Many people shower with one hand on the shower head and the other busy with soap, a child or a dog. They want to change the spray, or stop the water and get the same spray back, with the thumb of the holding hand, wet and without looking. We need a hand shower head for homes with a wall mixer and a standard hose. It gives a wide rain, a flat sheet for rinsing and firm massage jets. Each spray is reached directly, without stepping through the others.

It is sold beside brushed bronze taps and must match them, with no joint line through the finish in the hand. It is used several times a day in hard water, so scale must come off with a rub of the finger. No tools or batteries.

The maker is a bathroom fittings firm that machines and casts brass and zinc, moulds plastics and rubber, welds, plates, paints and assembles. Outside suppliers offer pressings, springs, seals, ceramics, fasteners and filters.

| Need | Target or limit |
|---|---|
| Yearly volume | 100,000 |
| Overall length | at most 290 mm |
| Head, width and height | at most 145 mm |
| Handle width | at most 36 mm |
| Dry mass | at most 250 g |
| Rain field, both ways | at least 90 mm |
| Width of the flat sheet at the outlet | at least 85 mm |
| Flow at 3 bar | rain at least 8 l/min, others at least 5 |
| Water in use | 1 to 5 bar, up to 60 °C |
| Stopped at the head, mixer open | 10 bar without damage; at most 1 l/min passes |
| Thumb force | at most 20 N at 3 bar, 25 N at 5 bar |
| Thumb travel | at most 4.5 mm |
| Spacing of thumb controls | at least 14 mm |
| Hard press on a control | 50 N without damage |
| Pull on the hose | 100 N |
| Hose joint | G1/2 male, ISO 228, flat end for a washer, at least 9 mm free |

# The design

## Where the pressure and the forces go

1. **Load cases.** The hardest water case is the head stopped with the mixer open: 10 bar stands in the inlet. The others are a 100 N hose pull, a 50 N thumb, and the everyday press of at most 20 to 25 N.

2. **Stop the water in the handle.** Valves at the nozzles would put 10 bar on a rain chamber of about 10,000 mm², which is 10 kN on a thin plate. With the valves upstream, the head is open to the air. Rain at 9 l/min through 134 bores of 0.6 mm (37.9 mm²) runs at 4 m/s, which needs only 0.08 bar before losses.

3. **Four keys, each straight above its valve.** A dial round the head takes the second hand and steps through the sprays. Keys at 15.5 mm pitch make a 62 mm strip under the thumb: on/off lowest, then jets, sheet and rain.

4. **A dry, seamless shell round a separate water unit.** Two halves would put a joint in the grip. A zinc shell has some 34,000 mm² of wall; even at 1 mm that is 34 cm³ × 6.7 = 230 g, nearly the whole allowance. Plated ABS with a 2.2 mm floor is light enough. The unit enters through the open front, which the faceplate and keys then fill.

## Valves that a thumb can open

5. **Poppets, not spools.** A balanced spool is lighter to push, but its rings cross port edges at every change. A poppet's ring only lifts off a 45° seat, and the water helps to close it. The price is force. The ring seals on a 6.7 mm circle, 35 mm², so the water gives 10.5 N at 3 bar and 17.5 N at 5 bar; the spring adds 3 N and friction a little. A seal circle above about 7.2 mm would break the 25 N limit, so the throat is 6.2 mm. Round the stem's 2.4 mm neck that leaves 25.7 mm².

6. **On/off comes first in the line.** Water passes its seat, then a crossover port into a gallery behind the three spray seats. Turned off, only the inlet and the first pocket hold pressure. The gallery can still see full supply if every spray is shut, so its cover is sized for 10 bar: 0.75 × 1 MPa × 5.2² / 1.4² = 10 MPa over a pocket.

7. **One slider latches the three sprays.** Separate push-push latches would need a second press to clear the old spray. Here a cone on the pressed stem moves a sprung acetal slider by 1.15 mm. After 0.75 mm the old stem loses its flat shoulder, and its 56° flank pushes the slider on. The new stem latches at 2.3 mm of its 3.3 mm stroke, with 0.6 mm of overlap. A second cone moves the slider again over the last millimetre, so pressing home a key that is already down frees the others. Without it, three latched keys would have no moving cone left to free them.

8. **On/off has its own push-push latch,** so the chosen spray stays latched through a pause. A six-lug PA6 ring turns 30° a press, half on fixed teeth in the valve lid and half on ramps in the key carrier.

## A wide head that stays thin

9. **Width from the spray outward.** The outer bores span 101 by 103 mm. Outside them come the seal, the welded skirt and the shell's rim, which makes 130 mm.

10. **Soft nozzles in one silicone mat.** It holds 134 rain tips, ten jets of 1.4 mm bore and a bar with 33 slots. The tips stand 0.8 mm above the dished face to be rubbed, yet 2.5 mm below the rim. Beads on the mat's back separate the sprays; they are squeezed 0.4 mm in 2.0, or 20%. Their push would bow the plates, so 26 posts tie faceplate to channel plate.

11. **Ducts behind the channel plate.** The sheet's duct goes round the end of a jet duct, and a wide bridge takes rain past the sheet's trough. The leaning head and the upright valve block meet at three ports under one gasket, held by two screws.

## Holding on to the hose

12. **The pull bypasses the neck screws.** Two clips join the acetal inlet tube to the valve body, whose foot bears on ribs in the shell. At 10 bar the 11.4 mm socket adds 102 N to the 100 N pull. The clips' 2 × 6 × 2.4 mm carry 202 N at 7 MPa in tension. Their hooks bear 1.75 mm inside the arms' middle, which adds 101 × 1.75 / 5.76 = 31 MPa of bending; the 0.8 mm hooks themselves bear at 21 MPa. Two D-shaped flanges take torque and leverage into the handle.

## Making 100,000 a year

- **Shell:** ABS, moulded with a long side core and a lifter, then plated, brushed and lacquered in a bronze tint. It needs draft and rounded edges.
- **Faceplate, channel plate, covers, valve body and lid:** moulded ABS throughout, so that they weld ultrasonically. Seams are flat, with 0.3 mm energy directors.
- **Mat and neck gasket:** moulded liquid silicone, parted clear of the sealing faces.
- **Stems, slider, carrier, inlet tube:** moulded acetal, for sliding and snapping. A sleeve in the tube's mould keeps parting lines off the O-ring seat.
- **Toothed ring:** moulded PA6, unlike the acetal it runs on.
- **Keys:** moulded polycarbonate, whose jaws strip off the core without a slide. Pressed off centre, the spray keys' jaws might yield from about 39 N in ABS. Polycarbonate is about as stiff but yields at some 65 MPa, not 45, which gives 39 × 65 / 45 = 56 N.
- **Springs:** five, coiled from 301 stainless wire.
- **Bought:** ten EPDM O-rings, seven thread-forming screws, one strainer.

## Order of assembly

1. Press the mat into the faceplate; weld on the channel plate, then its cover.
2. Weld the lid to the valve body. Insert the greased stems with their rings from behind, add the springs, weld on the gallery cover and test with air.
3. Add slider, slider spring, toothed ring and carrier; drive four screws.
4. Screw the block to the head over the gasket.
5. Feed the unit into the shell, valve end first, and swing the head in until its two hooks snap.
6. Push the inlet tube, with rings and strainer, up the handle until it clips.
7. Drive the block screw, snap on the keys and test every spray.

## Check against the brief

| Target | Verdict |
|---|---|
| 100,000 a year | 400 a day over 250 days; press hours to be tested |
| Length, head | met: 257.5 mm, 130 mm |
| Handle width | met in the grip: about 33 mm or less below the top key; beside that key the neck widens toward the head, to about 37 mm at the key's middle, over the limit: the buyer must say whether the neck counts, or its flare must start higher |
| Mass | not shown yet: about 220 g is the aim; pieces and plating must be summed |
| Rain field, sheet | met: 101 × 103 mm, 97.6 mm |
| Flow at 3 bar | to be tested; estimates 9.0 rain, 5.5 sheet, 6.5 jets |
| 1 to 5 bar, 60 °C | to be tested |
| 10 bar, leakage when off | to be tested; a gallery corner may reach 24 MPa, so its creep at 60 °C must be worked out first |
| Thumb force | to be tested; estimates 15 N at 3 bar, 22 N at 5 |
| Travel, spacing | met: 3.3 and 3.7 mm, 15.5 mm |
| 50 N press | to be tested; off centre, the spray keys' jaws may yield from about 56 N, while a central press goes straight onto the stem |
| 100 N pull | to be tested; the clip arms' 7 + 31 = 38 MPa must be set against acetal's yield at 60 °C |
| G1/2 | met: 20.8 mm over the crests, 11 mm free |
| Bronze match | to be judged on plated samples beside the taps |
| Daily use, hard water | to be tested for wear and scale |
| Wet thumb, unseen | to be tested; keys differ by place and sunk symbols |

Weak spots still open before release:

- A half press can free one spray without latching another; the water stops until a key is pressed home. The buyer has yet to be asked about this. A key that snaps out very fast may miss its latch: the slider's return must be timed against the stem's.
- Where the plates bow, the mat may keep only 11% of squeeze, and about 5% after creep: they need more posts or thickness.
- A 60 N load on the head may bring the inlet tube to yield at one kink, which needs a thicker wall.
- The toothed ring has only 0.1 mm of end play, and the slider 0.15 mm: tolerances, and PA6's swelling in water, must be added up.

design.py (build123d, millimetres) builds the pieces and their assembly, and ends with product, the parts list, where each made piece names the folder of its shop programs. Its other words: bodies: what moves as one, the first standing still; joins: how the copies of a body hold; joints: a tree, each at 0 in the pose drawn; holds_by: the pair that keeps a setting, or hand, or load; stops: copies that meet at the end of a range; followers: pushed along until they touch; springs: their two ends; order: each copy with the way it comes from, and how far; show: about six seconds of the product at work; stands: false if it is held, hung or bolted down; yearly: how many are made in a year; spec: the ratings, loads, sizes and flows of such a product; turn: leaves its place by turning. Part 1 of 2:

FILE: design.py
"""Hand shower with three spray keys and a push-push on/off key."""
import math
from functools import cache

from build123d import *


# Pieces are drawn with X across, Y upward and Z toward the front, in the frame of the handle or of the head.
TILT = 10.5
HEAD_Y, HEAD_Z = 191.7, 26.9
LEAN = Pos(0, HEAD_Y, HEAD_Z) * Rot(TILT, 0, 0)
HANDLE = Location(Plane((0, 0, 0), (0, 1, 0), (1, 0, 0)))
HEAD = HANDLE * LEAN
UPRIGHT = Rot(-90, 0, 0)
DRAFT = 1
SLOPE = math.tan(math.radians(DRAFT))
GATE_CLEAR = 0.7  # room for a gate's scar on a moving piece
ON_BASE = (Align.CENTER, Align.CENTER, Align.MIN)

# Shell
CORNER_AT, CORNER_R, SIDE_ANGLE = 23, 41, 4.7  # a rounded square of 130 with slightly bowed sides
SIDE_R = CORNER_R + CORNER_AT / math.sin(math.radians(SIDE_ANGLE))
SIDE_CENTRE = CORNER_AT - CORNER_AT / math.tan(math.radians(SIDE_ANGLE))
HEAD_DEEP, BACK_SLOPE = 25.3, 0.05
BACK_BENDS = [(-37, -0.12, 12), (-71.5, 0.39, 14)]  # place, change of slope, half length of the blend
FRONT_BLEND, FRONT_FADE, BACK_FADE = 9, (-60, -95), (-56, -96)  # the edge radii grow between these places
TOP_SLOPE = 0.07  # the top wall leans in, to stay thin beside a core that is drawn square to the handle
RIM, WALL = 2.3, 2.2
FRONT, FOOT = 13.5, 11
NECK_R, GRIP_HALF, FOOT_HALF = 31.5, 16.3, 15.3
FRONT_R, BACK_R = (0.7, 3), (2, 12)  # edge radii on head and handle
SLOT_HALF, SLOT_END, SLOT_R, SLOT_FLARE = 13, 58.5, 5, 34
ROOM_HALF, ROOM_FRONT, ROOM_BACK = 13.6, 11.6, -12.4
STOP_RIBS, STOP_T = [(8.8, 1.4), (7, -7.4)], 1.6  # inner edge and level of the ribs between inlet tube and valve block
CATCH_ANGLE = 3.2
SEATS, CATCHES = ([Rot(0, 0, side) * Pos(SIDE_CENTRE, 0) * Rot(0, 0, a) * Pos(SIDE_R, 0) for side in sides for a in (-CATCH_ANGLE, CATCH_ANGLE)] for sides in ((0, 180), (90,)))
CATCH_INSET, CATCH_Z, CATCH_W, CATCH_T, CATCH_BARB, CATCH_END = 5.8, -17.3, 14, 1.2, 0.55, -19.5  # the hooks catch at this inset and level of the head
CATCH_RAKE = math.tan(math.radians(30))  # their sloping faces draw the head onto its seats

# Head: levels below the rim
FACE_T, DISH, DISH_INSET, COVE_R, TONGUE_END = 1.8, -3.3, 10.5, 8.6, -71
TIP, FLANGE_T = -2.5, 2.5
MAT_TOP = DISH - FACE_T
MAT_T, MAT_INSET, BEAD_H, BEAD_W, MAT_SQUEEZE = 1.2, 9, 0.8, 1, 0.4
BEAD_INSET, TROUGH_W, CUP_R = 11, 8.4, 2.8  # middle lines of the sealing beads
SKIRT_INSET, SKIRT_T = 5, 1.6
PLATE_TOP, PLATE_BACK, DUCT_BACK, COVER_BACK, PAD, EAR = -8.5, -10.1, -12.7, -14.1, -16.1, -19.6
RIB = 1.4
RIDGE_W, RIDGE_H = 0.56, 0.3  # energy directors, drawn as moulded; they melt into the other piece's land

# Nozzles: staggered rows inside an outer ring; tips grow toward the middle
COLUMN, ROW, FIRST_ROW = 11, 6, 9
TIP_ROWS = [(4.5, 4.5, 4, 3.4), (4.5, 4.5, 4, 3.4, 2.8), (4.5, 4, 3.4, 2.8), (5.4, 4, 5.4, 3.4, 5.4), (4, 3.4, 3.4, 2.8), (4, 3.4, 3.4, 2.8), (3.4, 2.8)]
RING_TIPS = [(50.7, 9), (50.4, 21), (48, 33), (44, 39), (38, 44.6), (30.7, 48.5), (26.3, 43.8), (22, 50.1), (11, 51.1), (0, 51.4)]
SMALL_TIP, JET_TIP = 2.8, 5.4
RAIN_BORE, JET_BORE = 0.6, 1.4
JET_Y, JET_X = FIRST_ROW + 3 * ROW, 4 * COLUMN
BAR_L, BAR_W, BAR_R = 103, 6.4, 2.4
BLADE_HOLES, BLADE_PITCH, BLADE_HOLE = 33, 3, (1.6, 0.6)


def quartered(points):
    return sorted({(a * x, b * y, *rest) for x, y, *rest in points for a in (1, -1) for b in (1, -1)})


TIPS = quartered([((i + (k + 1) % 2 / 2) * COLUMN, FIRST_ROW + k * ROW, d) for k, row in enumerate(TIP_ROWS) for i, d in enumerate(row)] + [(x, y, SMALL_TIP) for x, y in RING_TIPS])
JETS = [(x, y) for x, y, d in TIPS if d == JET_TIP]
POST_D, TROUGH_POST_Y = 2.4, 6.6
POSTS = quartered([(i * COLUMN, TROUGH_POST_Y) for i in (0, 2, 4)] + [(i * COLUMN, FIRST_ROW + k * ROW) for i, k in ((1, 2), (3, 2), (0.5, 5), (2.5, 5))])

# Feed ducts behind the channel plate, and the neck joint
PORT_Y, PORT_PITCH, PORT_D, PAD_W, PAD_H, NECK_SCREW_X = -47, 8, 5, 27, 11, 16.5
PORTS = [(k * PORT_PITCH, PORT_Y) for k in (-1, 0, 1)]
NECK_SCREWS = [(k * NECK_SCREW_X, PORT_Y) for k in (-1, 1)]
DUCT_W, BOSS_D, EAR_T = 6, 5, 4
GASKET_T, GASKET_D = 2.5, 8.2
BLADE_DUCT = [PORTS[0], (-PORT_PITCH, -34.5), (-47, -34.5), (-51.5, -30), (-51.5, -6), (-45.5, 0), (0.5, 0)]
JET_DUCTS = [[PORTS[2], (PORT_PITCH, JET_Y)], [(-JET_X, -JET_Y), (JET_X, -JET_Y)], [(-JET_X, JET_Y), (JET_X, JET_Y)]]
BRIDGE_X, BRIDGE_W, BRIDGE_H = 24.5, 24, 30

# Keys
KEY_PITCH, PAUSE_Y = 15.5, 67
JET_KEY_Y, BLADE_KEY_Y, RAIN_KEY_Y = SPRAY_YS = [PAUSE_Y + k * KEY_PITCH for k in (1, 2, 3)]
VALVE_YS = [PAUSE_Y, *SPRAY_YS]
KEY_TOP, KEY_GAP, KEY_BEVEL, KEY_FLARE_Y = 15.5, 0.3, 1, 102.5
KEY_SKIRT, KEY_T, LEG_X, LEG_D, GUIDE_D = 12, 1.5, 7.9, 4.6, 4.75  # two hollow legs guide each key
JAW_TIP, JAW_W, JAW_T, JAW_BARB, LEDGE, PEG_D = 10.5, 3, 1.1, 0.24, 11.2, 3  # two jaws snap on the stem's peg
ICON_DEEP, ICON_LINE = 0.25, 0.5  # symbols sunk in the keys
LEG_WALL, LEG_RECESS = 1.15, 0.6
KEY_INSIDE = KEY_TOP - KEY_T

# Valve block; seals, ramps and catches run in silicone grease
LATCH, SPRAY_STROKE, PAUSE_LATCH, PAUSE_STROKE = 2.3, 3.3, 1.7, 3.6
BODY_HALF, BODY_FOOT, BODY_TOP, BODY_R = 12, 60.5, 153, 2
CARRIER_TOP, CARRIER_BACK, CARRIER_FOOT, LID_TOP, LID_BACK = 8.2, 6.8, 2.7, 2.3, 0.5
WEB_TOP, WEB_BACK, GALLERY_BACK, GALLERY_T, PLUG_TOP, SPRING_FLOOR = -2.8, -4.8, -12.6, 1.5, -11.6, -12.7
CHAMBER_D, POCKET_D, GALLERY_W, GALLERY_WALL, GALLERY_HALF = 8.6, 10.4, 7.4, 1.8, 6.5
CROSSOVER_Y, CROSSOVER_W, CROSSOVER_L = 75.1, 8.6, 3.2  # the port from the on/off valve's chamber back into the gallery
BELL_D, BELL_H = 6.6, 1.2  # the bell mouth from the rain duct into the neck
DRY_X, DRY_W, DRY_YS = 8.2, 4.6, [y - 7.4 for y in SPRAY_YS[1:]]  # pockets that keep the walls even
PLAY = 0.15  # a side, in running fits

# Poppet valves: spring and water press each ring onto a 45 degree seat, until the stem's flange lands
THROAT_D, SEAT_AT, SEAT_SEAL, STEM_FOOT = 6.2, -3.3, -3.7, -5.5
BORE, STEM_D, STEM_NECK, LEAD_IN, SEAL_BOSS = 5, 4.8, 2.4, 0.8, 8.8
SEAT_SEAL_ID, SEAL_ID, SEAL_CORD, SEAL_DEPTH, SEAL_GROOVE = 4, 2.5, 1.5, 1.15, 1.9  # the poppet's lip reaches past the middle of its ring, so the flow can't strip it off
SPRAY_SEAL, PAUSE_SEAL, SPRAY_COLLAR, PAUSE_COLLAR = 3, 3.8, -1.3, -1
STEM_SPRING = dict(wire=0.55, outer=7.2, active_coils=3, free_length=10.1, fitted_length=round(STEM_FOOT - SPRING_FLOOR, 1))

# Latch slider, and the screws of carrier and block
TRACK, SLIDER_HALF, SLIDER_FOOT, SLIDER_TOP, SLIDER_TRAVEL, CATCH_AT = 4.9, 4.3, 76.7, 120, 1.6, 1.25
SHOULDER_R, RELEASE_H = 2, 0.6  # a spray stem's flat shoulder, and the steep flank outside it
CATCH_LAND = 0.3  # the blunt tip of each catch, and the floor of the notch that it rests in
SLIDER_SPRING = dict(wire=0.3, outer=3.6, active_coils=7, free_length=11.2, fitted_length=8.5)
POCKET_END = SLIDER_TOP + SLIDER_SPRING["fitted_length"]
CARRIER_SCREWS = [(k * x, y, seat) for x, y, seat in ((DRY_X, PAUSE_Y + KEY_PITCH / 2, 6.3), (4.9, 126, 8.8)) for k in (-1, 1)]
BLOCK_SCREW, NOTCH_W = (-9, JET_KEY_Y + KEY_PITCH / 2), 4.8
SCREW_D, PILOT_D, SCREW_HOLE, SHORT_SCREW, LONG_SCREW = 2.2, 1.8, 2.5, 6.5, 9.5

# Push-push latch: each press turns the ring one step; angles in degrees
SLEEVE_D, SLEEVE_BORE, TEETH_BORE = 11.2, 9, 6.3
RING_D, RING_T, RING_PLAY = 8.5, 1.6, 0.1
LUGS, STEP, LUG, LUG_PLAY, LAND, RISE = 6, 30, 12, 3, 3, 0.05  # RISE: mm a degree, so the ramps slope at 38 degrees
RING_Z, RING_TURN = JAW_TIP - RING_PLAY - RING_T / 2, -(LUG + LUG_PLAY) / 2
LUG_TIP = RING_T / 2 + LUG / 2 * RISE
CAM_ROOT = RING_Z - LUG_TIP - PAUSE_STROKE
SEAL_BORES = [(PAUSE_Y, PAUSE_COLLAR, CAM_ROOT)] + [(y, SPRAY_COLLAR, TRACK - 0.1) for y in SPRAY_YS]  # place, collar's end and mouth

# Inlet: G1/2 male thread to ISO 228, moulded in the middle of class B
THREAD_D, THREAD_ROOT, THREAD_PITCH, THREAD_UNDER = 20.955, 18.631, 1.814, 0.14
INLET_BORE, STRAINER_D, STRAINER_Y, STRAINER_T = 13, 14, 1, 2
MOUTH, SOCKET_END, SOCKET_BORE, SOCKET_OD, SOCKET_Z = 48, 58.8, 11.4, 14.4, -3
JOG = (FOOT + 3, FOOT + 17)  # between these places the tube moves back to the socket's axis
INLET_SEAL_ID, INLET_SEAL_CORD, INLET_SEAL_ROOM = 9, 1.5, 2
GLAND, SPIGOT_END = MOUTH + 3, SOCKET_END - 1.5  # two rings lie side by side on a seamless seat, between the spigot's shoulder and a ledge in the socket
INLET_SEALS, GLAND_END = [GLAND + (k + 0.5) * INLET_SEAL_ROOM for k in range(2)], GLAND + 2 * INLET_SEAL_ROOM
CLIP_Y, CLIP_X, CLIP_ROOT, CLIP_W, CLIP_T, BARB = 53, 8.4, 40, 6, 2.4, 0.8
HOOK_RAKE, CLIP_OVERTRAVEL, INLET_FLANGE_T, CRUSH = math.tan(math.radians(10)), 0.3, 2.8, 0.05


def level(z):
    return Plane.XY.offset(z)


def ease(t, blend):
    """A ramp that starts at t = 0, with its corner rounded."""
    return max(t, 0) if abs(t) >= blend else (t + blend) ** 2 / (4 * blend)


def fade(radii, y, start, end):
    t = min(max((y - start) / (end - start), 0), 1)
    return radii[0] + (radii[1] - radii[0]) * t * t * (3 - 2 * t)


def front_level(y):
    """The shell's front in the head's frame: the rim, then a bend into the handle."""
    return math.tan(math.radians(TILT)) * ease((FRONT - HEAD_Z) / math.sin(math.radians(TILT)) - y, FRONT_BLEND)


def back_level(y):
    """The shell's back: it deepens toward the neck and tapers down the handle."""
    return -HEAD_DEEP + BACK_SLOPE * y + sum(slope * ease(place - y, blend) for place, slope, blend in BACK_BENDS)


def front_radius(y):
    return fade(FRONT_R, y, *FRONT_FADE)


def outline(inset, drop=0, neck=None):
    """The head from the front, its top lowered by drop. neck: fillet radius, half width, half width at the end, and the end."""
    c, r = CORNER_AT, CORNER_R - inset
    with BuildSketch() as plan:
        with BuildLine():
            upper = CenterArc((c, c - drop), r, 90 - SIDE_ANGLE, 2 * SIDE_ANGLE - 90)
            if neck:
                radius, half, end_half, end = neck
                turn = math.degrees(math.acos((half + radius - c) / (r + radius)))
                lower = CenterArc((c, -c), r, -SIDE_ANGLE, SIDE_ANGLE - turn)
                waist = JernArc(lower @ 1, lower % 1, radius, turn)
                Polyline(waist @ 1, (end_half, end), (0, end))
            else:
                lower = CenterArc((c, -c), r, -SIDE_ANGLE, 2 * SIDE_ANGLE - 90)
            TangentArc(upper @ 1, lower @ 0, tangent=upper % 1)
            mirror(about=Plane.YZ)
            for point, way in [(upper @ 0, -(upper % 0))] + ([] if neck else [(lower @ 1, lower % 1)]):
                TangentArc(point, (-point.X, point.Y), tangent=way)
        make_face()
    face = plan.face()
    return face if face.normal_at().Z > 0 else -face


def shell_section(point, stretch, wall, over):
    """One section across the neck or handle. Where the side runs obliquely, its radii and draft are stretched."""
    y, front = point.Y, front_level(point.Y)
    top, back = front + over, back_level(y) + wall
    r_front, r_back = front_radius(y), fade(BACK_R, y, *BACK_FADE) - 0.7 * wall
    side = lambda z, inward=0: (point.X - ((front - z) * SLOPE + inward) * stretch, y, z)
    with BuildLine() as section:
        Bezier(side(top, r_front), side(top), side(top - r_front), weights=[1, 0.5**0.5, 1])
        Line(side(top - r_front), side(back + r_back))
        Bezier(side(back + r_back), side(back), side(back, r_back), weights=[1, 0.5**0.5, 1])
        mirror(about=Plane.YZ)
        for x, _, z in (side(top, r_front), side(back, r_back)):
            Line((x, y, z), (-x, y, z))
    return section.wire()


@cache
def shell_body(wall=0, over=0):
    """The shell as a solid, in the handle's frame; with wall, the body that gives its floor."""
    inset, deep = 0.75 * wall, 32
    with BuildPart() as crown:
        loft([Pos(0, 0, z) * outline(inset - z * SLOPE, -z * TOP_SLOPE) for z in (over, -deep)])
        split(bisect_by=Plane((0, 0, back_level(0) + wall), z_dir=(0, -BACK_SLOPE, 1)))
        fillet(crown.faces().sort_by(Axis.Z)[0].edges(), BACK_R[0] - 0.7 * wall)
        fillet(crown.faces().sort_by(Axis.Z)[-1].edges(), FRONT_R[0])
        split(bisect_by=Plane.ZX)
    plan = outline(inset, neck=(NECK_R + inset, GRIP_HALF - inset, FOOT_HALF - inset, -194))
    side = Wire(plan.split(Plane.XZ).edges().filter_by(lambda e: e.bounding_box().min.X > 1))
    stations = sorted(((side @ (k / 40), side % (k / 40)) for k in range(41)), key=lambda s: -s[0].Y)
    seam = crown.faces().sort_by(Axis.Y)[0]
    handle = Solid.make_loft([seam.outer_wire()] + [shell_section(point, 1 / abs(way.Y), wall, over) for point, way in stations[1:]])
    skin = Shell([f for f in crown.faces() if f != seam] + handle.faces().sort_by(Axis.Y)[:-1])
    return LEAN * Solid(skin)


def opening(z, gap=0):
    """The shell's open front at the level z of the head; its top and its lower end run square to the handle."""
    inset, shift = gap - z * SLOPE, z * math.tan(math.radians(TILT))
    end = (SLOT_END - HEAD_Y) / math.cos(math.radians(TILT)) + shift + inset
    with BuildSketch(level(z)) as plan:
        add(outline(RIM + inset, -shift, (SLOT_FLARE + inset, SLOT_HALF - inset, SLOT_HALF - inset, end)))
        fillet(plan.vertices().group_by(Axis.Y)[0], SLOT_R)
    return plan.sketch


def handle_room(y, gap=0):
    """The D-shaped inside of the handle, across it at y."""
    inset = gap + 0.6 * SLOPE * (y - FOOT)
    with BuildSketch(Plane.XZ.offset(-y)) as room:
        with Locations((0, (ROOM_FRONT + ROOM_BACK) / 2)):
            Trapezoid(2 * (ROOM_HALF - inset), ROOM_FRONT - ROOM_BACK - 2 * inset, 90 - DRAFT)
        fillet(room.vertices().group_by(Axis.Y)[0], 10 - inset)
        fillet(room.vertices().group_by(Axis.Y)[-1], 1.8 - inset)
    return room.sketch


def shell_pocket():
    with BuildPart() as seats:  # ribs under the channel plate and the valve block, and a boss for the block's screw
        with BuildSketch(level(-8)):
            with Locations(*[(p.X, p.Y) for p in ((LEAN * seat * Pos(-RIM, 0, PLATE_BACK)).position for seat in SEATS)]):
                Rectangle(10, RIB + 0.4)
        extrude(amount=32, taper=0.6)
        split(bisect_by=Plane(LEAN * Pos(0, 0, PLATE_BACK)), keep=Keep.BOTTOM)
        with BuildSketch(level(GALLERY_BACK - GALLERY_T)):
            with Locations((0, CROSSOVER_Y)):
                Rectangle(CROSSOVER_W + GALLERY_WALL, RIB)
        extrude(amount=-3, taper=-DRAFT)
        with Locations((0, BODY_FOOT, STOP_RIBS[1][1])):  # behind the stop ribs, only the side core reaches
            Box(2 * SLOT_HALF, 10, 10, align=(Align.CENTER, Align.MAX, Align.MAX))
        with BuildSketch(level(WEB_BACK)):
            with Locations(BLOCK_SCREW):
                Circle(BOSS_D / 2 - 0.3)
                Rectangle(9, RIB - 0.2, align=(Align.MAX, Align.CENTER))
        extrude(amount=-13, taper=-0.6)
        with Locations((*BLOCK_SCREW, WEB_BACK)):
            Cone(PILOT_D / 2 + 0.04, PILOT_D / 2 - 0.06, SHORT_SCREW + 0.5, align=ON_BASE, rotation=(180, 0, 0), mode=Mode.SUBTRACT)
    with BuildPart() as pocket:
        loft([LEAN * opening(z) for z in (14, -34)])
        add(shell_body(WALL, 5), mode=Mode.INTERSECT)
        add(seats.part, mode=Mode.SUBTRACT)
    return pocket.part


def catch_face(reach):
    """A point, so far outside the groove's lip, of the face on which a hook of the head bears."""
    return (reach - CATCH_INSET, CATCH_Z - reach * CATCH_RAKE)


def make_shell():
    with BuildPart() as shell:
        add(shell_body())
        split(bisect_by=Plane.ZX.offset(FOOT))
        fillet(shell.faces().sort_by(Axis.Y)[0].edges(), 0.4)
        add(shell_pocket(), mode=Mode.SUBTRACT)
        loft([handle_room(y) for y in (FOOT - 1, BODY_FOOT)], mode=Mode.SUBTRACT)
        with BuildSketch(Plane.XZ.offset(-BODY_FOOT)):  # these ribs take the hose's pull from the valve block, and a push from the inlet tube
            for x, z in STOP_RIBS:
                with Locations(*[(k * (x + ROOM_HALF) / 2, z) for k in (-1, 1)]):
                    Rectangle(ROOM_HALF - x, STOP_T)
        extrude(amount=BODY_FOOT - CLIP_ROOT - CLIP_OVERTRAVEL, taper=0.6)
        with BuildPart(mode=Mode.SUBTRACT):  # grooves in the top wall, formed by a lifter
            with BuildSketch(*[LEAN * catch * Rot(90, 0, 0) for catch in CATCHES]):
                inner, outer = catch_face(-1.5), catch_face(CATCH_BARB + 0.5)
                Polygon(inner, (inner[0], CATCH_END - 0.3), (outer[0], CATCH_END - 0.3), outer, align=None)
            extrude(amount=CATCH_W / 2 + 1, both=True)
            with Locations(LEAN):
                Box(2 * CATCHES[0].position.X + CATCH_W + 0.5, HEAD_Y, 2 * HEAD_DEEP, mode=Mode.INTERSECT)
    return shell.part


def stroke(path, width):
    """A band with round ends along a path."""
    with BuildSketch() as band:
        for a, b in zip(path, path[1:]):
            SlotCenterPoint((Vector(a) + Vector(b)) / 2, b, width)
    return band.sketch


def weld_ridges(passages, z, way):
    """An energy director round each passage, standing on the level z; way is 1 or -1."""
    flank = math.degrees(math.atan((RIDGE_W / 2 - 0.05) / RIDGE_H))
    rim = lambda face, k: extrude(Pos(0, 0, z) * offset(face, (RIB + k * RIDGE_W) / 2, mode=Mode.PRIVATE), RIDGE_H, (0, 0, way), taper=k * flank, mode=Mode.PRIVATE)
    return [rim(face, 1) - rim(face, -1) for face in passages.faces()]


def dish(wall):
    """The hollow of the face; with wall, its back."""
    with BuildPart() as bowl:
        with BuildSketch(level(DISH - wall)):
            add(outline(DISH_INSET - COVE_R - wall))
        extrude(amount=2 * COVE_R)
        fillet(bowl.edges().group_by(Axis.Z)[0], COVE_R + wall)
    return bowl.part


def make_faceplate():
    with BuildPart() as plate:
        loft([opening(0, 0.2), opening(-FLANGE_T, 0.55)])
        split(bisect_by=Plane.ZX.offset(TONGUE_END))
        for z in (PLATE_TOP, -FLANGE_T):  # skirt that is welded to the channel plate
            with BuildSketch(level(z)):
                add(outline(SKIRT_INSET - (z - PLATE_TOP) * SLOPE))
                add(outline(SKIRT_INSET + SKIRT_T + (z - PLATE_TOP) * SLOPE), mode=Mode.SUBTRACT)
        loft()
        add(dish(FACE_T).split(level(-FLANGE_T), Keep.BOTTOM))
        add(dish(0), mode=Mode.SUBTRACT)
        with Locations(*[(x, y, MAT_TOP) for x, y in POSTS]):  # weld posts
            Cone(POST_D / 2, POST_D / 2 - 0.04, MAT_TOP - PLATE_TOP, align=ON_BASE, rotation=(180, 0, 0))
        with BuildSketch(level(MAT_TOP)):
            RectangleRounded(BAR_L + 0.1, BAR_W + 0.1, BAR_R)
            for d in {tip[2] for tip in TIPS}:
                with Locations(*[(x, y) for x, y, size in TIPS if size == d]):
                    Circle(d / 2 + 0.05)
        extrude(amount=FACE_T + 1, mode=Mode.SUBTRACT)
    return plate.part


def throat(d):
    """The level at which a nozzle's bore is narrowest."""
    return TIP - (0.7 if d == JET_TIP else 0.15)

def nozzle(d):
    """A soft tip on the mat, and its bore."""
    bore, entry = (JET_BORE / 2, 1.4) if d == JET_TIP else (RAIN_BORE / 2, 0.8)
    with BuildPart() as tip:
        with Locations((0, 0, MAT_TOP)):
            Cylinder(d / 2, TIP - MAT_TOP, align=ON_BASE)
        fillet(tip.edges().sort_by(Axis.Z)[-1], 0.35)
    with BuildPart() as hole:
        with BuildSketch(Plane.XZ):
            Polygon((0, MAT_TOP - MAT_T), (entry, MAT_TOP - MAT_T), (bore, throat(d)), (bore + TIP - throat(d), TIP), (0, TIP), align=None)
        revolve()
    return tip.part, hole.part


def partitions(width):
    """The bands along which the mat is sealed: rim, trough, jet cups and post sockets."""
    half = width / 2
    with BuildSketch() as bands:
        add(outline(BEAD_INSET - half))
        add(outline(BEAD_INSET + half), mode=Mode.SUBTRACT)
        Rectangle(2 * (SIDE_CENTRE + SIDE_R - BEAD_INSET), TROUGH_W + width)
        RectangleRounded(BAR_L + RIB - width, TROUGH_W - width, 2, mode=Mode.SUBTRACT)
        for places, r in ((JETS, CUP_R), (POSTS, (POST_D + RIB) / 2 + 0.05)):
            with Locations(*places):
                Circle(r + half)
                Circle(r - half, mode=Mode.SUBTRACT)
    return bands.sketch


def make_nozzle_mat():  # 50 Shore A
    nozzles = {d: nozzle(d) for d in {tip[2] for tip in TIPS}}
    with BuildPart() as mat:
        with BuildSketch(level(MAT_TOP)):
            add(outline(MAT_INSET))
            with Locations(*POSTS):
                Circle(POST_D / 2 + 0.05, mode=Mode.SUBTRACT)
        extrude(amount=-MAT_T)
        with BuildSketch(level(MAT_TOP - MAT_T)):  # sealing beads, drawn free
            add(partitions(BEAD_W))
        extrude(amount=-BEAD_H)
        with BuildSketch(level(MAT_TOP)):  # blade bar
            RectangleRounded(BAR_L, BAR_W, BAR_R)
        extrude(amount=FACE_T + 0.1)
        with BuildSketch(level(MAT_TOP - MAT_T)):
            SlotOverall(BAR_L - 3, 2.6)
        extrude(amount=FACE_T, mode=Mode.SUBTRACT)
        with BuildSketch(level(MAT_TOP)):
            with GridLocations(BLADE_PITCH, 0, BLADE_HOLES, 1):
                SlotOverall(*BLADE_HOLE)
        extrude(amount=FACE_T + 1, mode=Mode.SUBTRACT)
        add([Pos(x, y) * nozzles[d][0] for x, y, d in TIPS])
        add([Pos(x, y) * nozzles[d][1] for x, y, d in TIPS], mode=Mode.SUBTRACT)
    return mat.part


@cache
def feed_ducts(grow):
    """Blade duct, jet ducts, and the bridge that carries the rain past the blade's trough."""
    with BuildSketch() as ducts:
        for path in [BLADE_DUCT, *JET_DUCTS]:
            add(stroke(path, DUCT_W + 2 * grow))
        with Locations(PORTS[1]):
            Circle(DUCT_W / 2 + grow)
        with Locations((BRIDGE_X, 0)):
            RectangleRounded(BRIDGE_W + 2 * grow, BRIDGE_H + 2 * grow, 2 + grow)
    return ducts.sketch


def make_channel_plate():
    wall_top = MAT_TOP - MAT_T - BEAD_H + MAT_SQUEEZE
    with BuildPart() as plate:
        with BuildSketch(level(PLATE_BACK)):
            add(outline(SKIRT_INSET))
        extrude(amount=PLATE_TOP - PLATE_BACK)
        with BuildSketch(level(PLATE_TOP)):  # tongue that locates the faceplate's skirt
            add(outline(SKIRT_INSET + SKIRT_T + 0.1))
            add(outline(SKIRT_INSET + SKIRT_T + 1.2), mode=Mode.SUBTRACT)
        extrude(amount=0.8)
        with BuildSketch(level(PLATE_TOP)):  # walls that press on the mat's beads
            add(partitions(RIB))
        extrude(amount=wall_top - PLATE_TOP)
        with BuildSketch(level(PLATE_BACK)):
            add(feed_ducts(RIB))
            with Locations(PORTS[1]):  # ribs that tie the screw bosses to the ducts
                Rectangle(2 * NECK_SCREW_X, 2 * RIB)
            with Locations(*NECK_SCREWS):
                Rectangle(RIB, PAD_H + 1)
            add(feed_ducts(0), mode=Mode.SUBTRACT)
        extrude(amount=DUCT_BACK - PLATE_BACK)
        with Locations(*[(x, y, EAR) for x, y in NECK_SCREWS]):
            Cone(BOSS_D / 2 - 0.1, BOSS_D / 2 + 0.05, PLATE_BACK - EAR, align=ON_BASE)
            Cone(PILOT_D / 2 + 0.04, PILOT_D / 2 - 0.04, LONG_SCREW - EAR_T + 0.8, align=ON_BASE, mode=Mode.SUBTRACT)
        with Locations(*[(x, y, PLATE_TOP - 3.6) for x, y in NECK_SCREWS]):  # cores out the bosses' roots
            Cone(1, 1.1, 3.6, align=ON_BASE, mode=Mode.SUBTRACT)
        with BuildSketch(level(PLATE_BACK)):  # ports from the ducts to the chambers
            with Locations(*JETS):
                Circle(1.5)
            with Locations(PORTS[1]):
                Circle(DUCT_W / 2 - 0.1)
            with Locations((-4, 0)):
                SlotOverall(10, 5)
            with Locations(*[(BRIDGE_X, k * (BRIDGE_H / 2 - 2.7)) for k in (-1, 1)]):
                SlotOverall(BRIDGE_W - 1, 4.6)
        extrude(amount=PLATE_TOP - PLATE_BACK, mode=Mode.SUBTRACT)
        with BuildSketch(*[catch * Rot(90, 0, 0) for catch in CATCHES]):  # hooks for the shell's grooves
            root, tip = catch_face(-0.2), catch_face(CATCH_BARB)
            back = root[0] - CATCH_T
            Polygon((back - 0.2, PLATE_BACK), (back, CATCH_END), (root[0] - 0.3, CATCH_END), (tip[0], tip[1] - 0.2), tip, root, (root[0], PLATE_BACK), align=None)
        extrude(amount=CATCH_W / 2, both=True)
        add(weld_ridges(outline(SKIRT_INSET + (SKIRT_T + RIB) / 2), PLATE_TOP, 1))
        with Locations(*[(x, y, PLATE_TOP) for x, y in POSTS]):  # an energy director under each post
            Cone(RIDGE_W, 0.1, RIDGE_H, align=ON_BASE)
    return plate.part


def make_channel_cover():
    with BuildPart() as cover:
        with BuildSketch(level(COVER_BACK)):
            add(feed_ducts(RIB))
            with Locations((0, PORT_Y)):
                RectangleRounded(PAD_W, PAD_H, 2)
        extrude(amount=DUCT_BACK - COVER_BACK)
        with BuildSketch(level(DUCT_BACK)):  # lip that locates it in the ducts
            add(feed_ducts(-0.1))
            add(feed_ducts(-1), mode=Mode.SUBTRACT)
        extrude(amount=0.4)
        add(weld_ridges(feed_ducts(0), DUCT_BACK, 1))
        with BuildSketch(level(COVER_BACK)):  # rim that confines the neck gasket
            add(stroke(PORTS[::2], PAD_H - 0.4))
            add(stroke(PORTS[::2], GASKET_D + 0.1), mode=Mode.SUBTRACT)
        extrude(amount=PAD - COVER_BACK + 0.2)
        with Locations(*PORTS):
            Hole(PORT_D / 2, 20)
    return cover.part


def make_neck_gasket():  # 50 Shore A, drawn free; it is squeezed by a fifth
    with BuildPart() as gasket:
        with BuildSketch():
            Rectangle(2 * PORT_PITCH, GASKET_D / 2)
            with GridLocations(PORT_PITCH, 0, 3, 1):
                Circle(GASKET_D / 2)
                Circle(PORT_D / 2 + 0.1, mode=Mode.SUBTRACT)
        extrude(amount=GASKET_T / 2, both=True)
    return gasket.part


def in_handle(x, y, z):
    """A point of the head, in the handle's frame."""
    return (LEAN * Pos(x, y, z)).position


OUTLET_Y = in_handle(0, PORT_Y, PAD).Y


def block_plan():
    with BuildSketch() as plan:
        with Locations((0, (BODY_FOOT + BODY_TOP) / 2)):
            RectangleRounded(2 * BODY_HALF, BODY_TOP - BODY_FOOT, BODY_R)
    return plan.sketch


def screw_notch():
    """The way down to the block's screw, between two keys and outside the water."""
    return stroke([BLOCK_SCREW, (-2 * BODY_HALF, BLOCK_SCREW[1])], NOTCH_W)


def gallery_plan(grow):
    """A round pocket behind each seat. That of the on/off valve is fed by the inlet, the others by the crossover."""
    with BuildSketch() as plan:
        with Locations(*[(0, y) for y in VALVE_YS]):
            Circle(POCKET_D / 2 + grow)
        add(stroke([(0, JET_KEY_Y), (0, RAIN_KEY_Y)], GALLERY_W + 2 * grow))
        with Locations((0, CROSSOVER_Y - CROSSOVER_L / 2 - grow)):
            RectangleRounded(CROSSOVER_W + 2 * grow, KEY_PITCH * 0.6 + 2 * grow, 1.2 + grow, align=(Align.CENTER, Align.MIN))
        with Locations((0, BODY_FOOT + 0.1)):  # flats on the pockets' walls clear the shell's step and screw boss
            Rectangle(2 * GALLERY_HALF, BODY_TOP, align=(Align.CENTER, Align.MIN), mode=Mode.INTERSECT)
    return plan.sketch


def duct_plan():
    """The chambers in front of the seats, with the way to the crossover and the three spray ducts."""
    with BuildSketch() as plan:
        with Locations(*[(0, y) for y in VALVE_YS[:3]]):
            Circle(CHAMBER_D / 2)
        with Locations((0, CROSSOVER_Y + CROSSOVER_L / 2)):
            RectangleRounded(CROSSOVER_W, KEY_PITCH * 0.6, 1.2, align=(Align.CENTER, Align.MAX))
        add(stroke([(0, RAIN_KEY_Y), (0, OUTLET_Y - 1)], CHAMBER_D))
        for x, y in ((PORT_PITCH, JET_KEY_Y), (-PORT_PITCH, BLADE_KEY_Y)):
            add(stroke([(0, y), (x, y + 3), (x, OUTLET_Y + 0.8)], PORT_D))
    return plan.sketch


def socket_core():
    """The inlet socket's bore, and the funnel from it to the pocket behind the on/off seat."""
    with BuildPart() as core:
        with BuildSketch(level(SOCKET_Z)):
            r = SOCKET_BORE / 2
            Polygon((0, MOUTH), (r + 0.5, MOUTH), (r, MOUTH + 1), (r - 0.02, SOCKET_END), (0, SOCKET_END), align=None)
        revolve(axis=Axis((0, 0, SOCKET_Z), (0, 1, 0)))
        with BuildSketch(Plane.XZ.offset(-GLAND_END)):  # a half-round ledge, clear of the funnel, keeps the O-rings on their seat
            with Locations((0, SOCKET_Z)):
                Rectangle(SOCKET_OD, SOCKET_OD / 2, align=(Align.CENTER, Align.MIN))
                Circle(INLET_SEAL_ID / 2 + PLAY, mode=Mode.SUBTRACT)
        extrude(amount=GLAND_END - SOCKET_END, taper=-0.6, mode=Mode.SUBTRACT)
        for y, half, top, bottom in ((SOCKET_END, 4.7, -1.6, -8.4), (BODY_FOOT + 1.2, 3.9, -5, -8.3), (PAUSE_Y - 1.5, 3.8, -5.1, -8.2)):
            with BuildSketch(Plane.XZ.offset(-y)):
                with Locations((0, (top + bottom) / 2)):
                    Ellipse(half, (top - bottom) / 2)
        loft(ruled=True)
    return core.part


def make_valve_body():
    with BuildPart() as ears:
        with BuildSketch(level(-8)):
            with Locations((0, in_handle(0, PORT_Y, EAR - EAR_T / 2).Y)):
                SlotCenterToCenter(2 * NECK_SCREW_X, 7)
                Polygon((-NECK_SCREW_X - 1, -3), (1 - BODY_HALF, -7.5), (BODY_HALF - 1, -7.5), (NECK_SCREW_X + 1, -3), align=None)
                Rectangle(2 * BODY_HALF - 2, 20, mode=Mode.SUBTRACT)
                with GridLocations(2 * NECK_SCREW_X, 0, 2, 1):
                    SlotCenterToCenter(0.6, SCREW_HOLE, rotation=90, mode=Mode.SUBTRACT)
        extrude(amount=10)
        split(bisect_by=Plane(LEAN * Pos(0, 0, EAR)), keep=Keep.BOTTOM)
        split(bisect_by=Plane(LEAN * Pos(0, 0, EAR - EAR_T)))
    with BuildPart() as body:
        with Locations(Pos(0, MOUTH, SOCKET_Z) * UPRIGHT):
            Cylinder(SOCKET_OD / 2, BODY_FOOT + 2.5 - MOUTH, align=ON_BASE)
        with Locations((0, BODY_FOOT + 2, LID_BACK)):  # room for the lid
            Box(SOCKET_OD, 4.3, 5, align=ON_BASE, mode=Mode.SUBTRACT)
        with BuildSketch(level(WEB_TOP)):
            add(block_plan())
        extrude(amount=LID_BACK - WEB_TOP, taper=DRAFT)
        with BuildSketch(level(WEB_BACK)):
            add(block_plan())
            with Locations(BLOCK_SCREW):
                Circle(SCREW_HOLE / 2, mode=Mode.SUBTRACT)
        extrude(amount=WEB_TOP - WEB_BACK)
        with BuildSketch(level(WEB_BACK)):  # bulkhead that bears on the shell's ribs
            with Locations((0, BODY_FOOT + 1)):
                Rectangle(2 * (BODY_HALF - BODY_R), 2)
        extrude(amount=STOP_RIBS[1][1] - STOP_T / 2 - WEB_BACK, taper=0.5)
        with BuildSketch(level(GALLERY_BACK)):
            add(gallery_plan(GALLERY_WALL - 0.05))
        extrude(amount=WEB_BACK - GALLERY_BACK, taper=-0.6)
        add(ears.part)
        with BuildSketch(level(SOCKET_Z)):  # lugs for the inlet tube's clips
            Polygon((6, MOUTH + 1), (SOCKET_OD / 2, MOUTH + 1), (CLIP_X, CLIP_Y - 1.5), (CLIP_X, CLIP_Y), (6, CLIP_Y - (CLIP_X - 6) * HOOK_RAKE), align=None)
            mirror(about=Plane.YZ)
        extrude(amount=CLIP_W / 2, both=True)
        with BuildSketch(level(GALLERY_BACK)):
            add(gallery_plan(0))
        extrude(amount=WEB_BACK - GALLERY_BACK, taper=0.6, mode=Mode.SUBTRACT)
        with BuildSketch(level(WEB_TOP)):
            add(duct_plan())
            for k, y in ((1, JET_KEY_Y), (-1, BLADE_KEY_Y)):
                add(stroke([(k * DRY_X, PAUSE_Y - 2.5), (k * DRY_X, y - 5)], DRY_W))
            for y, left in zip(DRY_YS, (-DRY_X, -2)):
                add(stroke([(left, y), (2, y)], 3.2))
            add(screw_notch())
        extrude(amount=LID_BACK - WEB_TOP, taper=-0.6, mode=Mode.SUBTRACT)
        with BuildSketch(level(WEB_BACK)):
            with Locations((0, CROSSOVER_Y)):
                RectangleRounded(CROSSOVER_W - 0.3, CROSSOVER_L - 0.3, 1)
        extrude(amount=WEB_TOP - WEB_BACK, mode=Mode.SUBTRACT)
        with BuildSketch(Plane.XZ, mode=Mode.PRIVATE) as seat:
            r = THROAT_D / 2
            Polygon((0, WEB_BACK), (r + SEAT_AT - WEB_BACK, WEB_BACK), (r, SEAT_AT), (r, WEB_TOP), (0, WEB_TOP), align=None)
        with Locations(*[(0, y) for y in VALVE_YS]):
            add(revolve(seat.sketch, mode=Mode.PRIVATE), mode=Mode.SUBTRACT)
        add(socket_core(), mode=Mode.SUBTRACT)
    return body.part


def make_gallery_cover():
    with BuildPart() as cover:
        with BuildSketch(level(GALLERY_BACK)):
            add(gallery_plan(GALLERY_WALL - 0.05))
        extrude(amount=-GALLERY_T)
        with BuildSketch(Plane.XZ):  # bevels clear the shell's round back
            with Locations((0, GALLERY_BACK - GALLERY_T)):
                Polygon((-5, 0), (5, 0), (15, 5), (-15, 5), align=None)
        extrude(amount=-BODY_TOP, mode=Mode.INTERSECT)
        with BuildSketch(level(GALLERY_BACK)):  # plugs that locate and stiffen it, and stop the stems
            add(gallery_plan(-0.1))
        extrude(amount=PLUG_TOP - GALLERY_BACK)
        with BuildSketch(level(SPRING_FLOOR)):  # a groove for each spring
            with Locations(*[(0, y) for y in VALVE_YS]):
                Circle(STEM_SPRING["outer"] / 2 + 0.1)
                Circle(STEM_SPRING["outer"] / 2 - 1, mode=Mode.SUBTRACT)
        extrude(amount=PLUG_TOP - SPRING_FLOOR, mode=Mode.SUBTRACT)
        with Locations(*[(0, y, PLUG_TOP) for y in VALVE_YS]):  # a dimple clears the gate's scar on each tail
            Hole(1, 0.4)
        add(weld_ridges(gallery_plan(0.1), GALLERY_BACK, 1))
    return cover.part


def tooth(*edges):
    """A cam tooth round the Z axis, through (angle, bottom, top) rows."""
    inner, outer = TEETH_BORE / 2 - 0.5, SLEEVE_BORE / 2 + 0.5
    rows = [Rot(0, 0, a) * Wire.make_polygon([(inner, 0, low), (outer, 0, low), (outer, 0, high), (inner, 0, high)]) for a, low, high in edges]
    return Solid.make_loft(rows, ruled=True)


def make_valve_lid():
    with BuildPart() as saw:  # fixed teeth that turn the ring half a step at the end of a press
        wall, root, base = (STEP - LUG_PLAY / 2) / 2, CAM_ROOT - LUG / 2 * RISE, CAM_ROOT - 0.6
        tip = root + (STEP - LAND) * RISE
        with PolarLocations(0, 360 // STEP):
            add(tooth((wall - STEP, base, tip), (wall - STEP + LAND, base, tip), (wall, base, root)))
        Cone(SEAL_BOSS / 2 - 0.05, SEAL_BOSS / 2 - 0.15, RING_Z, align=ON_BASE, mode=Mode.INTERSECT)
        with Locations((0, 0, CAM_ROOT)):
            Cylinder(TEETH_BORE / 2, 5, align=ON_BASE, mode=Mode.SUBTRACT)
        with Locations((0, 0, base)):
            Cylinder(TEETH_BORE / 2, CAM_ROOT - base, align=ON_BASE)
    with BuildPart() as lid:
        with BuildSketch(level(LID_BACK)):
            add(block_plan())
            add(screw_notch(), mode=Mode.SUBTRACT)
        extrude(amount=LID_TOP - LID_BACK)
        with BuildSketch(level(LID_BACK)):  # wedge under the neck gasket
            with Locations((0, OUTLET_Y)):
                RectangleRounded(PAD_W - 1, PAD_H - 1, BODY_R)
        extrude(amount=4)
        with Locations(LEAN * Pos(0, PORT_Y + 3, PAD)):
            Box(2 * PAD_W, PAD_H + 7, 5, align=ON_BASE, mode=Mode.SUBTRACT)
        for y, collar, mouth in SEAL_BORES:  # bosses, which also locate the carrier, and collars
            with Locations((0, y, LID_TOP)):
                Cone(SEAL_BOSS / 2, SEAL_BOSS / 2 - 0.04, (base + 0.1 if y == PAUSE_Y else mouth) - LID_TOP, align=ON_BASE)
            with Locations((0, y, collar)):
                Cone(BORE / 2 + 1, BORE / 2 + 1.05, LID_BACK - collar, align=ON_BASE)
        with Locations((0, PAUSE_Y)):
            add(saw.part)
        with BuildSketch(level(LID_TOP)):  # the slider's stops; the upper one holds its spring
            with Locations((0, SLIDER_FOOT - RIB / 2)):
                Rectangle(BORE, RIB)
            with Locations((0, POCKET_END + RIB)):
                Rectangle(SLIDER_SPRING["outer"] + 0.3 + 2 * RIB, POCKET_END + RIB - SLIDER_TOP - SLIDER_TRAVEL, align=(Align.CENTER, Align.MAX))
        extrude(amount=CARRIER_BACK - 0.1 - LID_TOP, taper=0.5)
        with BuildSketch(level(TRACK - SLIDER_SPRING["outer"] / 2 - 0.1)):
            with Locations((0, POCKET_END - 0.02)):
                Rectangle(SLIDER_SPRING["outer"] + 0.3, SLIDER_SPRING["fitted_length"], align=(Align.CENTER, Align.MAX))
        extrude(amount=5, taper=-0.5, mode=Mode.SUBTRACT)
        with BuildSketch(level(LID_BACK)):  # spigots that locate it in the body's dry pockets
            with Locations(*[(x, y) for x, y, _ in CARRIER_SCREWS[:2]]):
                Circle(DRY_W / 2 - 0.05)
            add(stroke([(-2, DRY_YS[1]), (2, DRY_YS[1])], 3.1))
        extrude(amount=-2.2)
        for x, y, seat in CARRIER_SCREWS:
            with Locations((x, y, LID_TOP)):
                Cone(BOSS_D / 2 + 0.05, BOSS_D / 2 - 0.05, seat - RIB - LID_TOP, align=ON_BASE)
            with Locations((x, y, seat - SHORT_SCREW - 0.6)):
                Cone(PILOT_D / 2 - 0.04, PILOT_D / 2 + 0.04, SHORT_SCREW, align=ON_BASE, mode=Mode.SUBTRACT)
        for y, collar, mouth in SEAL_BORES:
            with BuildSketch(Plane.XZ.offset(-y)):  # seal bore; the stem comes from behind, through a lead-in wider than its ring
                r = BORE / 2
                Polygon((0, collar), (r + LEAD_IN / 2, collar), (r + 0.02, collar + LEAD_IN), (r - 0.02, mouth - 0.15), (r + 0.15, mouth), (0, mouth), align=None)
            revolve(axis=Axis((0, y, 0), (0, 0, 1)), mode=Mode.SUBTRACT)
        with Locations(*[(x, OUTLET_Y) for x, _ in PORTS], *[(k * LEG_X, PAUSE_Y) for k in (-1, 1)]):  # ports, and room for the on/off key's legs
            Hole(PORT_D / 2 - 0.05, 10)
        with Locations(*[(k * LEG_X, y, LID_TOP) for y in SPRAY_YS for k in (-1, 1)]):  # recesses under the spray keys' legs
            Hole(GUIDE_D / 2 + PLAY, LEG_RECESS)
        with Locations((0, OUTLET_Y, LID_BACK)):
            Cone(BELL_D / 2, PORT_D / 2 - 0.05, BELL_H, align=ON_BASE, mode=Mode.SUBTRACT)
        add(weld_ridges(duct_plan(), LID_BACK, -1))
    return lid.part

def guide_top(y):
    """The top of a key's guides: just under the key at the end of its stroke."""
    return KEY_INSIDE - (PAUSE_STROKE + RING_PLAY if y == PAUSE_Y else SPRAY_STROKE) - 0.2


def make_carrier():
    roof, groove = guide_top(PAUSE_Y), LUG + LUG_PLAY
    rest = RING_Z + LUG_TIP - PAUSE_LATCH + LUG / 2 * RISE
    tip = rest - (STEP - LAND) * RISE
    with BuildPart() as sleeve:  # a ramp to a shallow rest, and a ramp into an open groove
        with PolarLocations(0, LUGS):
            add(tooth((0, tip, roof), (LAND, tip, roof), (STEP, rest, roof)))
            add(tooth((STEP, tip, roof), (STEP + LAND, tip, roof), (2 * STEP - groove, rest - groove * RISE, roof)))
        Cylinder(TEETH_BORE / 2, 30, mode=Mode.SUBTRACT)
    with BuildPart() as carrier:
        with BuildSketch(level(CARRIER_BACK)):
            with Locations((0, (BODY_FOOT + POCKET_END + RIB) / 2)):
                RectangleRounded(2 * BODY_HALF, POCKET_END + RIB - BODY_FOOT, 3)
            add(screw_notch(), mode=Mode.SUBTRACT)
        extrude(amount=CARRIER_TOP - CARRIER_BACK)
        with BuildSketch(level(CARRIER_BACK)):  # two rails stiffen it and guide the slider
            add(stroke([(0, PAUSE_Y), (0, SLIDER_TOP)], SLEEVE_D + 0.2))
            with Locations(*[(k * LEG_X, y) for y in VALVE_YS for k in (-1, 1)]):
                Circle(GUIDE_D / 2 + 1.1)
            with Locations((0, PAUSE_Y + SLEEVE_D / 2)):
                Rectangle(SLEEVE_BORE - 0.2, 2 * POCKET_END, align=(Align.CENTER, Align.MIN), mode=Mode.SUBTRACT)
            split(bisect_by=Plane.ZX.offset(SLIDER_TOP + SLIDER_TRAVEL), keep=Keep.BOTTOM)
        extrude(amount=CARRIER_BACK - CARRIER_FOOT, dir=(0, 0, -1), taper=0.6)
        for y in VALVE_YS:
            with BuildSketch(level(CARRIER_TOP)):
                with Locations(*[(k * LEG_X, y) for k in (-1, 1)]):
                    Circle(GUIDE_D / 2 + 0.95)
                if y == PAUSE_Y:
                    with Locations((0, y)):
                        Circle(SLEEVE_D / 2)
            extrude(amount=guide_top(y) - CARRIER_TOP)
            with Locations(*[(k * LEG_X, y) for k in (-1, 1)]):
                Hole(GUIDE_D / 2, 20)
            with Locations((0, y)):
                Hole((SLEEVE_BORE if y == PAUSE_Y else TEETH_BORE) / 2, 20)
        with Locations((0, PAUSE_Y)):
            add(sleeve.part)
        for x, y, seat in CARRIER_SCREWS:  # the lower screws' heads are sunk under the keys
            with Locations((x, y, seat - RIB)):
                Cylinder(BOSS_D / 2 + 1, max(seat, CARRIER_TOP) - seat + RIB, align=ON_BASE)
                Cylinder(BOSS_D / 2 + 0.05, 5, align=ON_BASE, rotation=(180, 0, 0), mode=Mode.SUBTRACT)
                Hole(SCREW_HOLE / 2, 20)
            with Locations((x, y, seat)):
                Cylinder(BOSS_D / 2 - 0.2, 5, align=ON_BASE, mode=Mode.SUBTRACT)
    return carrier.part


def make_toothed_ring():  # its lugs are pointed at both ends, so it works either way up
    with BuildPart() as ring:
        with PolarLocations(0, LUGS):
            add(tooth((-LUG / 2, -RING_T / 2, RING_T / 2), (0, -LUG_TIP, LUG_TIP), (LUG / 2, -RING_T / 2, RING_T / 2)))
        Cylinder(RING_D / 2, 10, mode=Mode.INTERSECT)
        split(bisect_by=Plane.YZ.offset(SLEEVE_BORE / 2 - GATE_CLEAR), keep=Keep.BOTTOM)  # one lug is cut back for the gate's scar
        Cylinder(TEETH_BORE / 2 - PLAY, 10, mode=Mode.SUBTRACT)
        Cylinder(TEETH_BORE / 2 - PLAY, RING_T)
        Hole(PEG_D / 2 + PLAY, 5)
    return ring.part


def make_slider():
    top, window = CARRIER_BACK - 0.05, STEM_D + 0.5
    with BuildPart() as slider:
        with Locations((0, (SLIDER_FOOT + SLIDER_TOP) / 2, TRACK)):
            Box(2 * SLIDER_HALF, SLIDER_TOP - SLIDER_FOOT, top - TRACK, align=ON_BASE)
        with Locations((0, SLIDER_TOP - 0.75, TRACK - 1.7)):  # heel for the spring
            Box(SLIDER_SPRING["outer"] + 0.4, 1.5, 1.7, align=ON_BASE)
        with BuildSketch(Plane.YZ):  # windows, each with a bevelled catch
            with Locations(*[(y, 0) for y in SPRAY_YS]):
                rear, bevel = -window / 2 - SLIDER_TRAVEL, top - TRACK - CATCH_LAND
                Polygon((rear, TRACK), (CATCH_AT, TRACK), (CATCH_AT, top - bevel), (CATCH_AT + bevel, top), (rear, top), align=None)
        extrude(amount=window / 2, both=True, mode=Mode.SUBTRACT)
    return slider.part


def stem(stroke, seal, upper):
    """A valve stem: a tail that ends the stroke, the poppet, a neck and the outer seal, then the given profile, and the peg for the key."""
    r, neck, peg, root, half = STEM_D / 2, STEM_NECK / 2, PEG_D / 2, BORE / 2 - SEAL_DEPTH, SEAL_GROOVE / 2
    back, front, seat_root, lip = SEAT_SEAL - SEAL_CORD / 2, SEAT_SEAL + SEAL_CORD / 2 + 0.05, SEAT_SEAL_ID / 2 + 0.05, THROAT_D / 2 - PLAY
    flange, pilot = THROAT_D / 2 + SEAT_AT - back, STEM_SPRING["outer"] / 2 - STEM_SPRING["wire"] - 0.1
    tail = [(0, PLUG_TOP + stroke), (peg, PLUG_TOP + stroke), (peg, STEM_FOOT - 0.6), (pilot - 0.3, STEM_FOOT - 0.6), (pilot, STEM_FOOT)]
    poppet = [(flange + 0.1, STEM_FOOT), (flange + 0.1, back - 0.1), (flange, back), (seat_root, back), (seat_root, front), (lip, front), (lip, front + 0.3), (neck, front + 1.1)]
    gland = [(neck, seal - half - 1.3), (r, seal - half - 0.6), (r, seal - half), (root, seal - half), (root, seal + half), (r, seal + half), (r, seal + half + 0.7)]
    head = [(neck, LEDGE - 0.25), (peg, LEDGE), (peg, KEY_INSIDE - 0.5), (neck, KEY_INSIDE), (0, KEY_INSIDE)]
    with BuildPart() as rod:
        with BuildSketch(Plane.XZ):
            Polygon(*tail, *poppet, *gland, *upper, *head, align=None)
        revolve()
    return rod.part


def make_spray_stem():  # its cone shifts the slider off the other stems' shoulders; their flanks cam it the rest of the way
    r, neck, shoulder = STEM_D / 2, STEM_NECK / 2, TRACK + LATCH
    crest = shoulder - RELEASE_H
    cone = [(neck, crest - 0.1 - r + neck), (r, crest - 0.1), (r, crest), (SHOULDER_R, shoulder)]
    over, foot = SPRAY_STROKE - LATCH, shoulder + CATCH_LAND  # past the latch a second cone shifts it again, so a key that is already down frees the others
    second = [(r - over, shoulder), (r - over, foot), (r, foot + over), (r, foot + over + 0.3), (neck, foot + over + 1)]
    return stem(SPRAY_STROKE, SPRAY_SEAL, [(neck, TRACK - 0.1), *cone, *second])


def make_pause_stem():  # a small shoulder carries the toothed ring
    r, peg, seat = STEM_D / 2, PEG_D / 2, RING_Z - RING_T / 2
    shoulder = [(peg, seat - 1.6), (r, seat - 0.9), (r, seat - 0.2), (r - 0.2, seat), (peg, seat)]
    return stem(PAUSE_STROKE + RING_PLAY, PAUSE_SEAL, [(peg, PAUSE_SEAL + 2), *shoulder, (peg, JAW_TIP - 0.3), (STEM_NECK / 2, JAW_TIP)])


def key(y, symbol):
    """The key centred at y: its share of the strip that fills the shell's slot."""
    half, foot, top = SLOT_HALF - KEY_GAP - 0.1, SLOT_END + KEY_GAP + 0.1, RAIN_KEY_Y + KEY_PITCH / 2 + 0.3
    with BuildSketch() as plan:
        with BuildLine():
            flare = JernArc((half, KEY_FLARE_Y), (0, 1), SLOT_FLARE + 1, -math.degrees(math.asin((top - KEY_FLARE_Y) / (SLOT_FLARE + 1))))
            Polyline((0, foot), (half, foot), flare @ 0)
            Line(flare @ 1, (0, top))
            mirror(about=Plane.YZ)
        make_face()
        fillet(plan.vertices().group_by(Axis.Y)[0], SLOT_R)
        if y > PAUSE_Y:
            split(bisect_by=Plane.ZX.offset(y - (KEY_PITCH - KEY_GAP) / 2))
        if y < RAIN_KEY_Y:
            split(bisect_by=Plane.ZX.offset(y + (KEY_PITCH - KEY_GAP) / 2), keep=Keep.BOTTOM)
    share = Pos(0, -y) * plan.sketch
    with BuildPart() as cap:
        with BuildSketch(level(KEY_SKIRT)):
            add(share)
        extrude(amount=KEY_TOP - KEY_SKIRT, dir=(0, 0, 1))
        chamfer(cap.edges().group_by(Axis.Z)[-1], KEY_BEVEL)
        with BuildSketch(level(KEY_SKIRT)):
            add(offset(share, -1.1, mode=Mode.PRIVATE))
        extrude(amount=KEY_INSIDE - KEY_SKIRT, dir=(0, 0, 1), mode=Mode.SUBTRACT)
        length = KEY_INSIDE - (LID_BACK + PAUSE_STROKE + RING_PLAY if y == PAUSE_Y else LID_TOP - LEG_RECESS + SPRAY_STROKE) - GATE_CLEAR
        with Locations(*[Pos(k * LEG_X, 0, KEY_INSIDE) * Rot(180, 0, 0) for k in (-1, 1)]):  # legs
            Cone(LEG_D / 2, LEG_D / 2 - length * SLOPE / 2, length, align=ON_BASE)
            Cone(LEG_D / 2 - LEG_WALL, LEG_D / 2 - LEG_WALL + length * SLOPE / 2, length, align=ON_BASE, mode=Mode.SUBTRACT)
        with BuildSketch(Plane.YZ):  # jaws; on the pause key their tips push the ring
            r = PEG_D / 2
            Polygon((r, KEY_INSIDE), (r, LEDGE), (r - JAW_BARB, LEDGE - 0.2), (r - JAW_BARB, LEDGE - 0.35), (r, JAW_TIP), (r + JAW_T, JAW_TIP), (r + JAW_T, KEY_INSIDE), align=None)
            mirror(about=Plane.YZ)
        extrude(amount=JAW_W / 2, both=True)
        with BuildSketch(Plane.XZ):  # two cheeks hold the peg sideways, and stiffen the key
            reach = TEETH_BORE / 2 - 0.2
            Polygon((r, KEY_INSIDE), (r, LEDGE + 0.3), (r + 0.2, LEDGE), (reach, LEDGE), (reach, KEY_INSIDE), align=None)
            mirror(about=Plane.YZ)
        extrude(amount=RIB / 2, both=True)
        with BuildSketch(level(KEY_TOP)):
            add(symbol)
        extrude(amount=-ICON_DEEP, mode=Mode.SUBTRACT)
    return cap.part


def make_rain_key():
    with BuildSketch() as symbol:
        with Locations((0, 4.1)):
            SlotOverall(12.5, 1)
        with Locations((0, -0.4)):
            with GridLocations(2, 3.1, 5, 2):
                Rectangle(ICON_LINE, 2.6)
    return key(RAIN_KEY_Y, symbol.sketch)


def make_blade_key():
    with BuildSketch() as symbol:
        SlotOverall(12.5, 3)
        SlotOverall(12.5 - 2 * ICON_LINE, 3 - 2 * ICON_LINE, mode=Mode.SUBTRACT)
        with GridLocations(1.6, 0, 6, 1):
            Rectangle(1, ICON_LINE)
    return key(BLADE_KEY_Y, symbol.sketch)


def make_jet_key():
    with BuildSketch() as symbol:
        with Locations((0, 4.1)):
            SlotOverall(12.5, 1)
        with GridLocations(6, 0, 2, 1):
            with Locations(*[Pos(0, 9) * Rot(0, 0, a) * Pos(0, -7.4 - 2.2 * k) for a in (-9, 0, 9) for k in range(3)]):
                Rectangle(ICON_LINE, 1.8)
    return key(JET_KEY_Y, symbol.sketch)
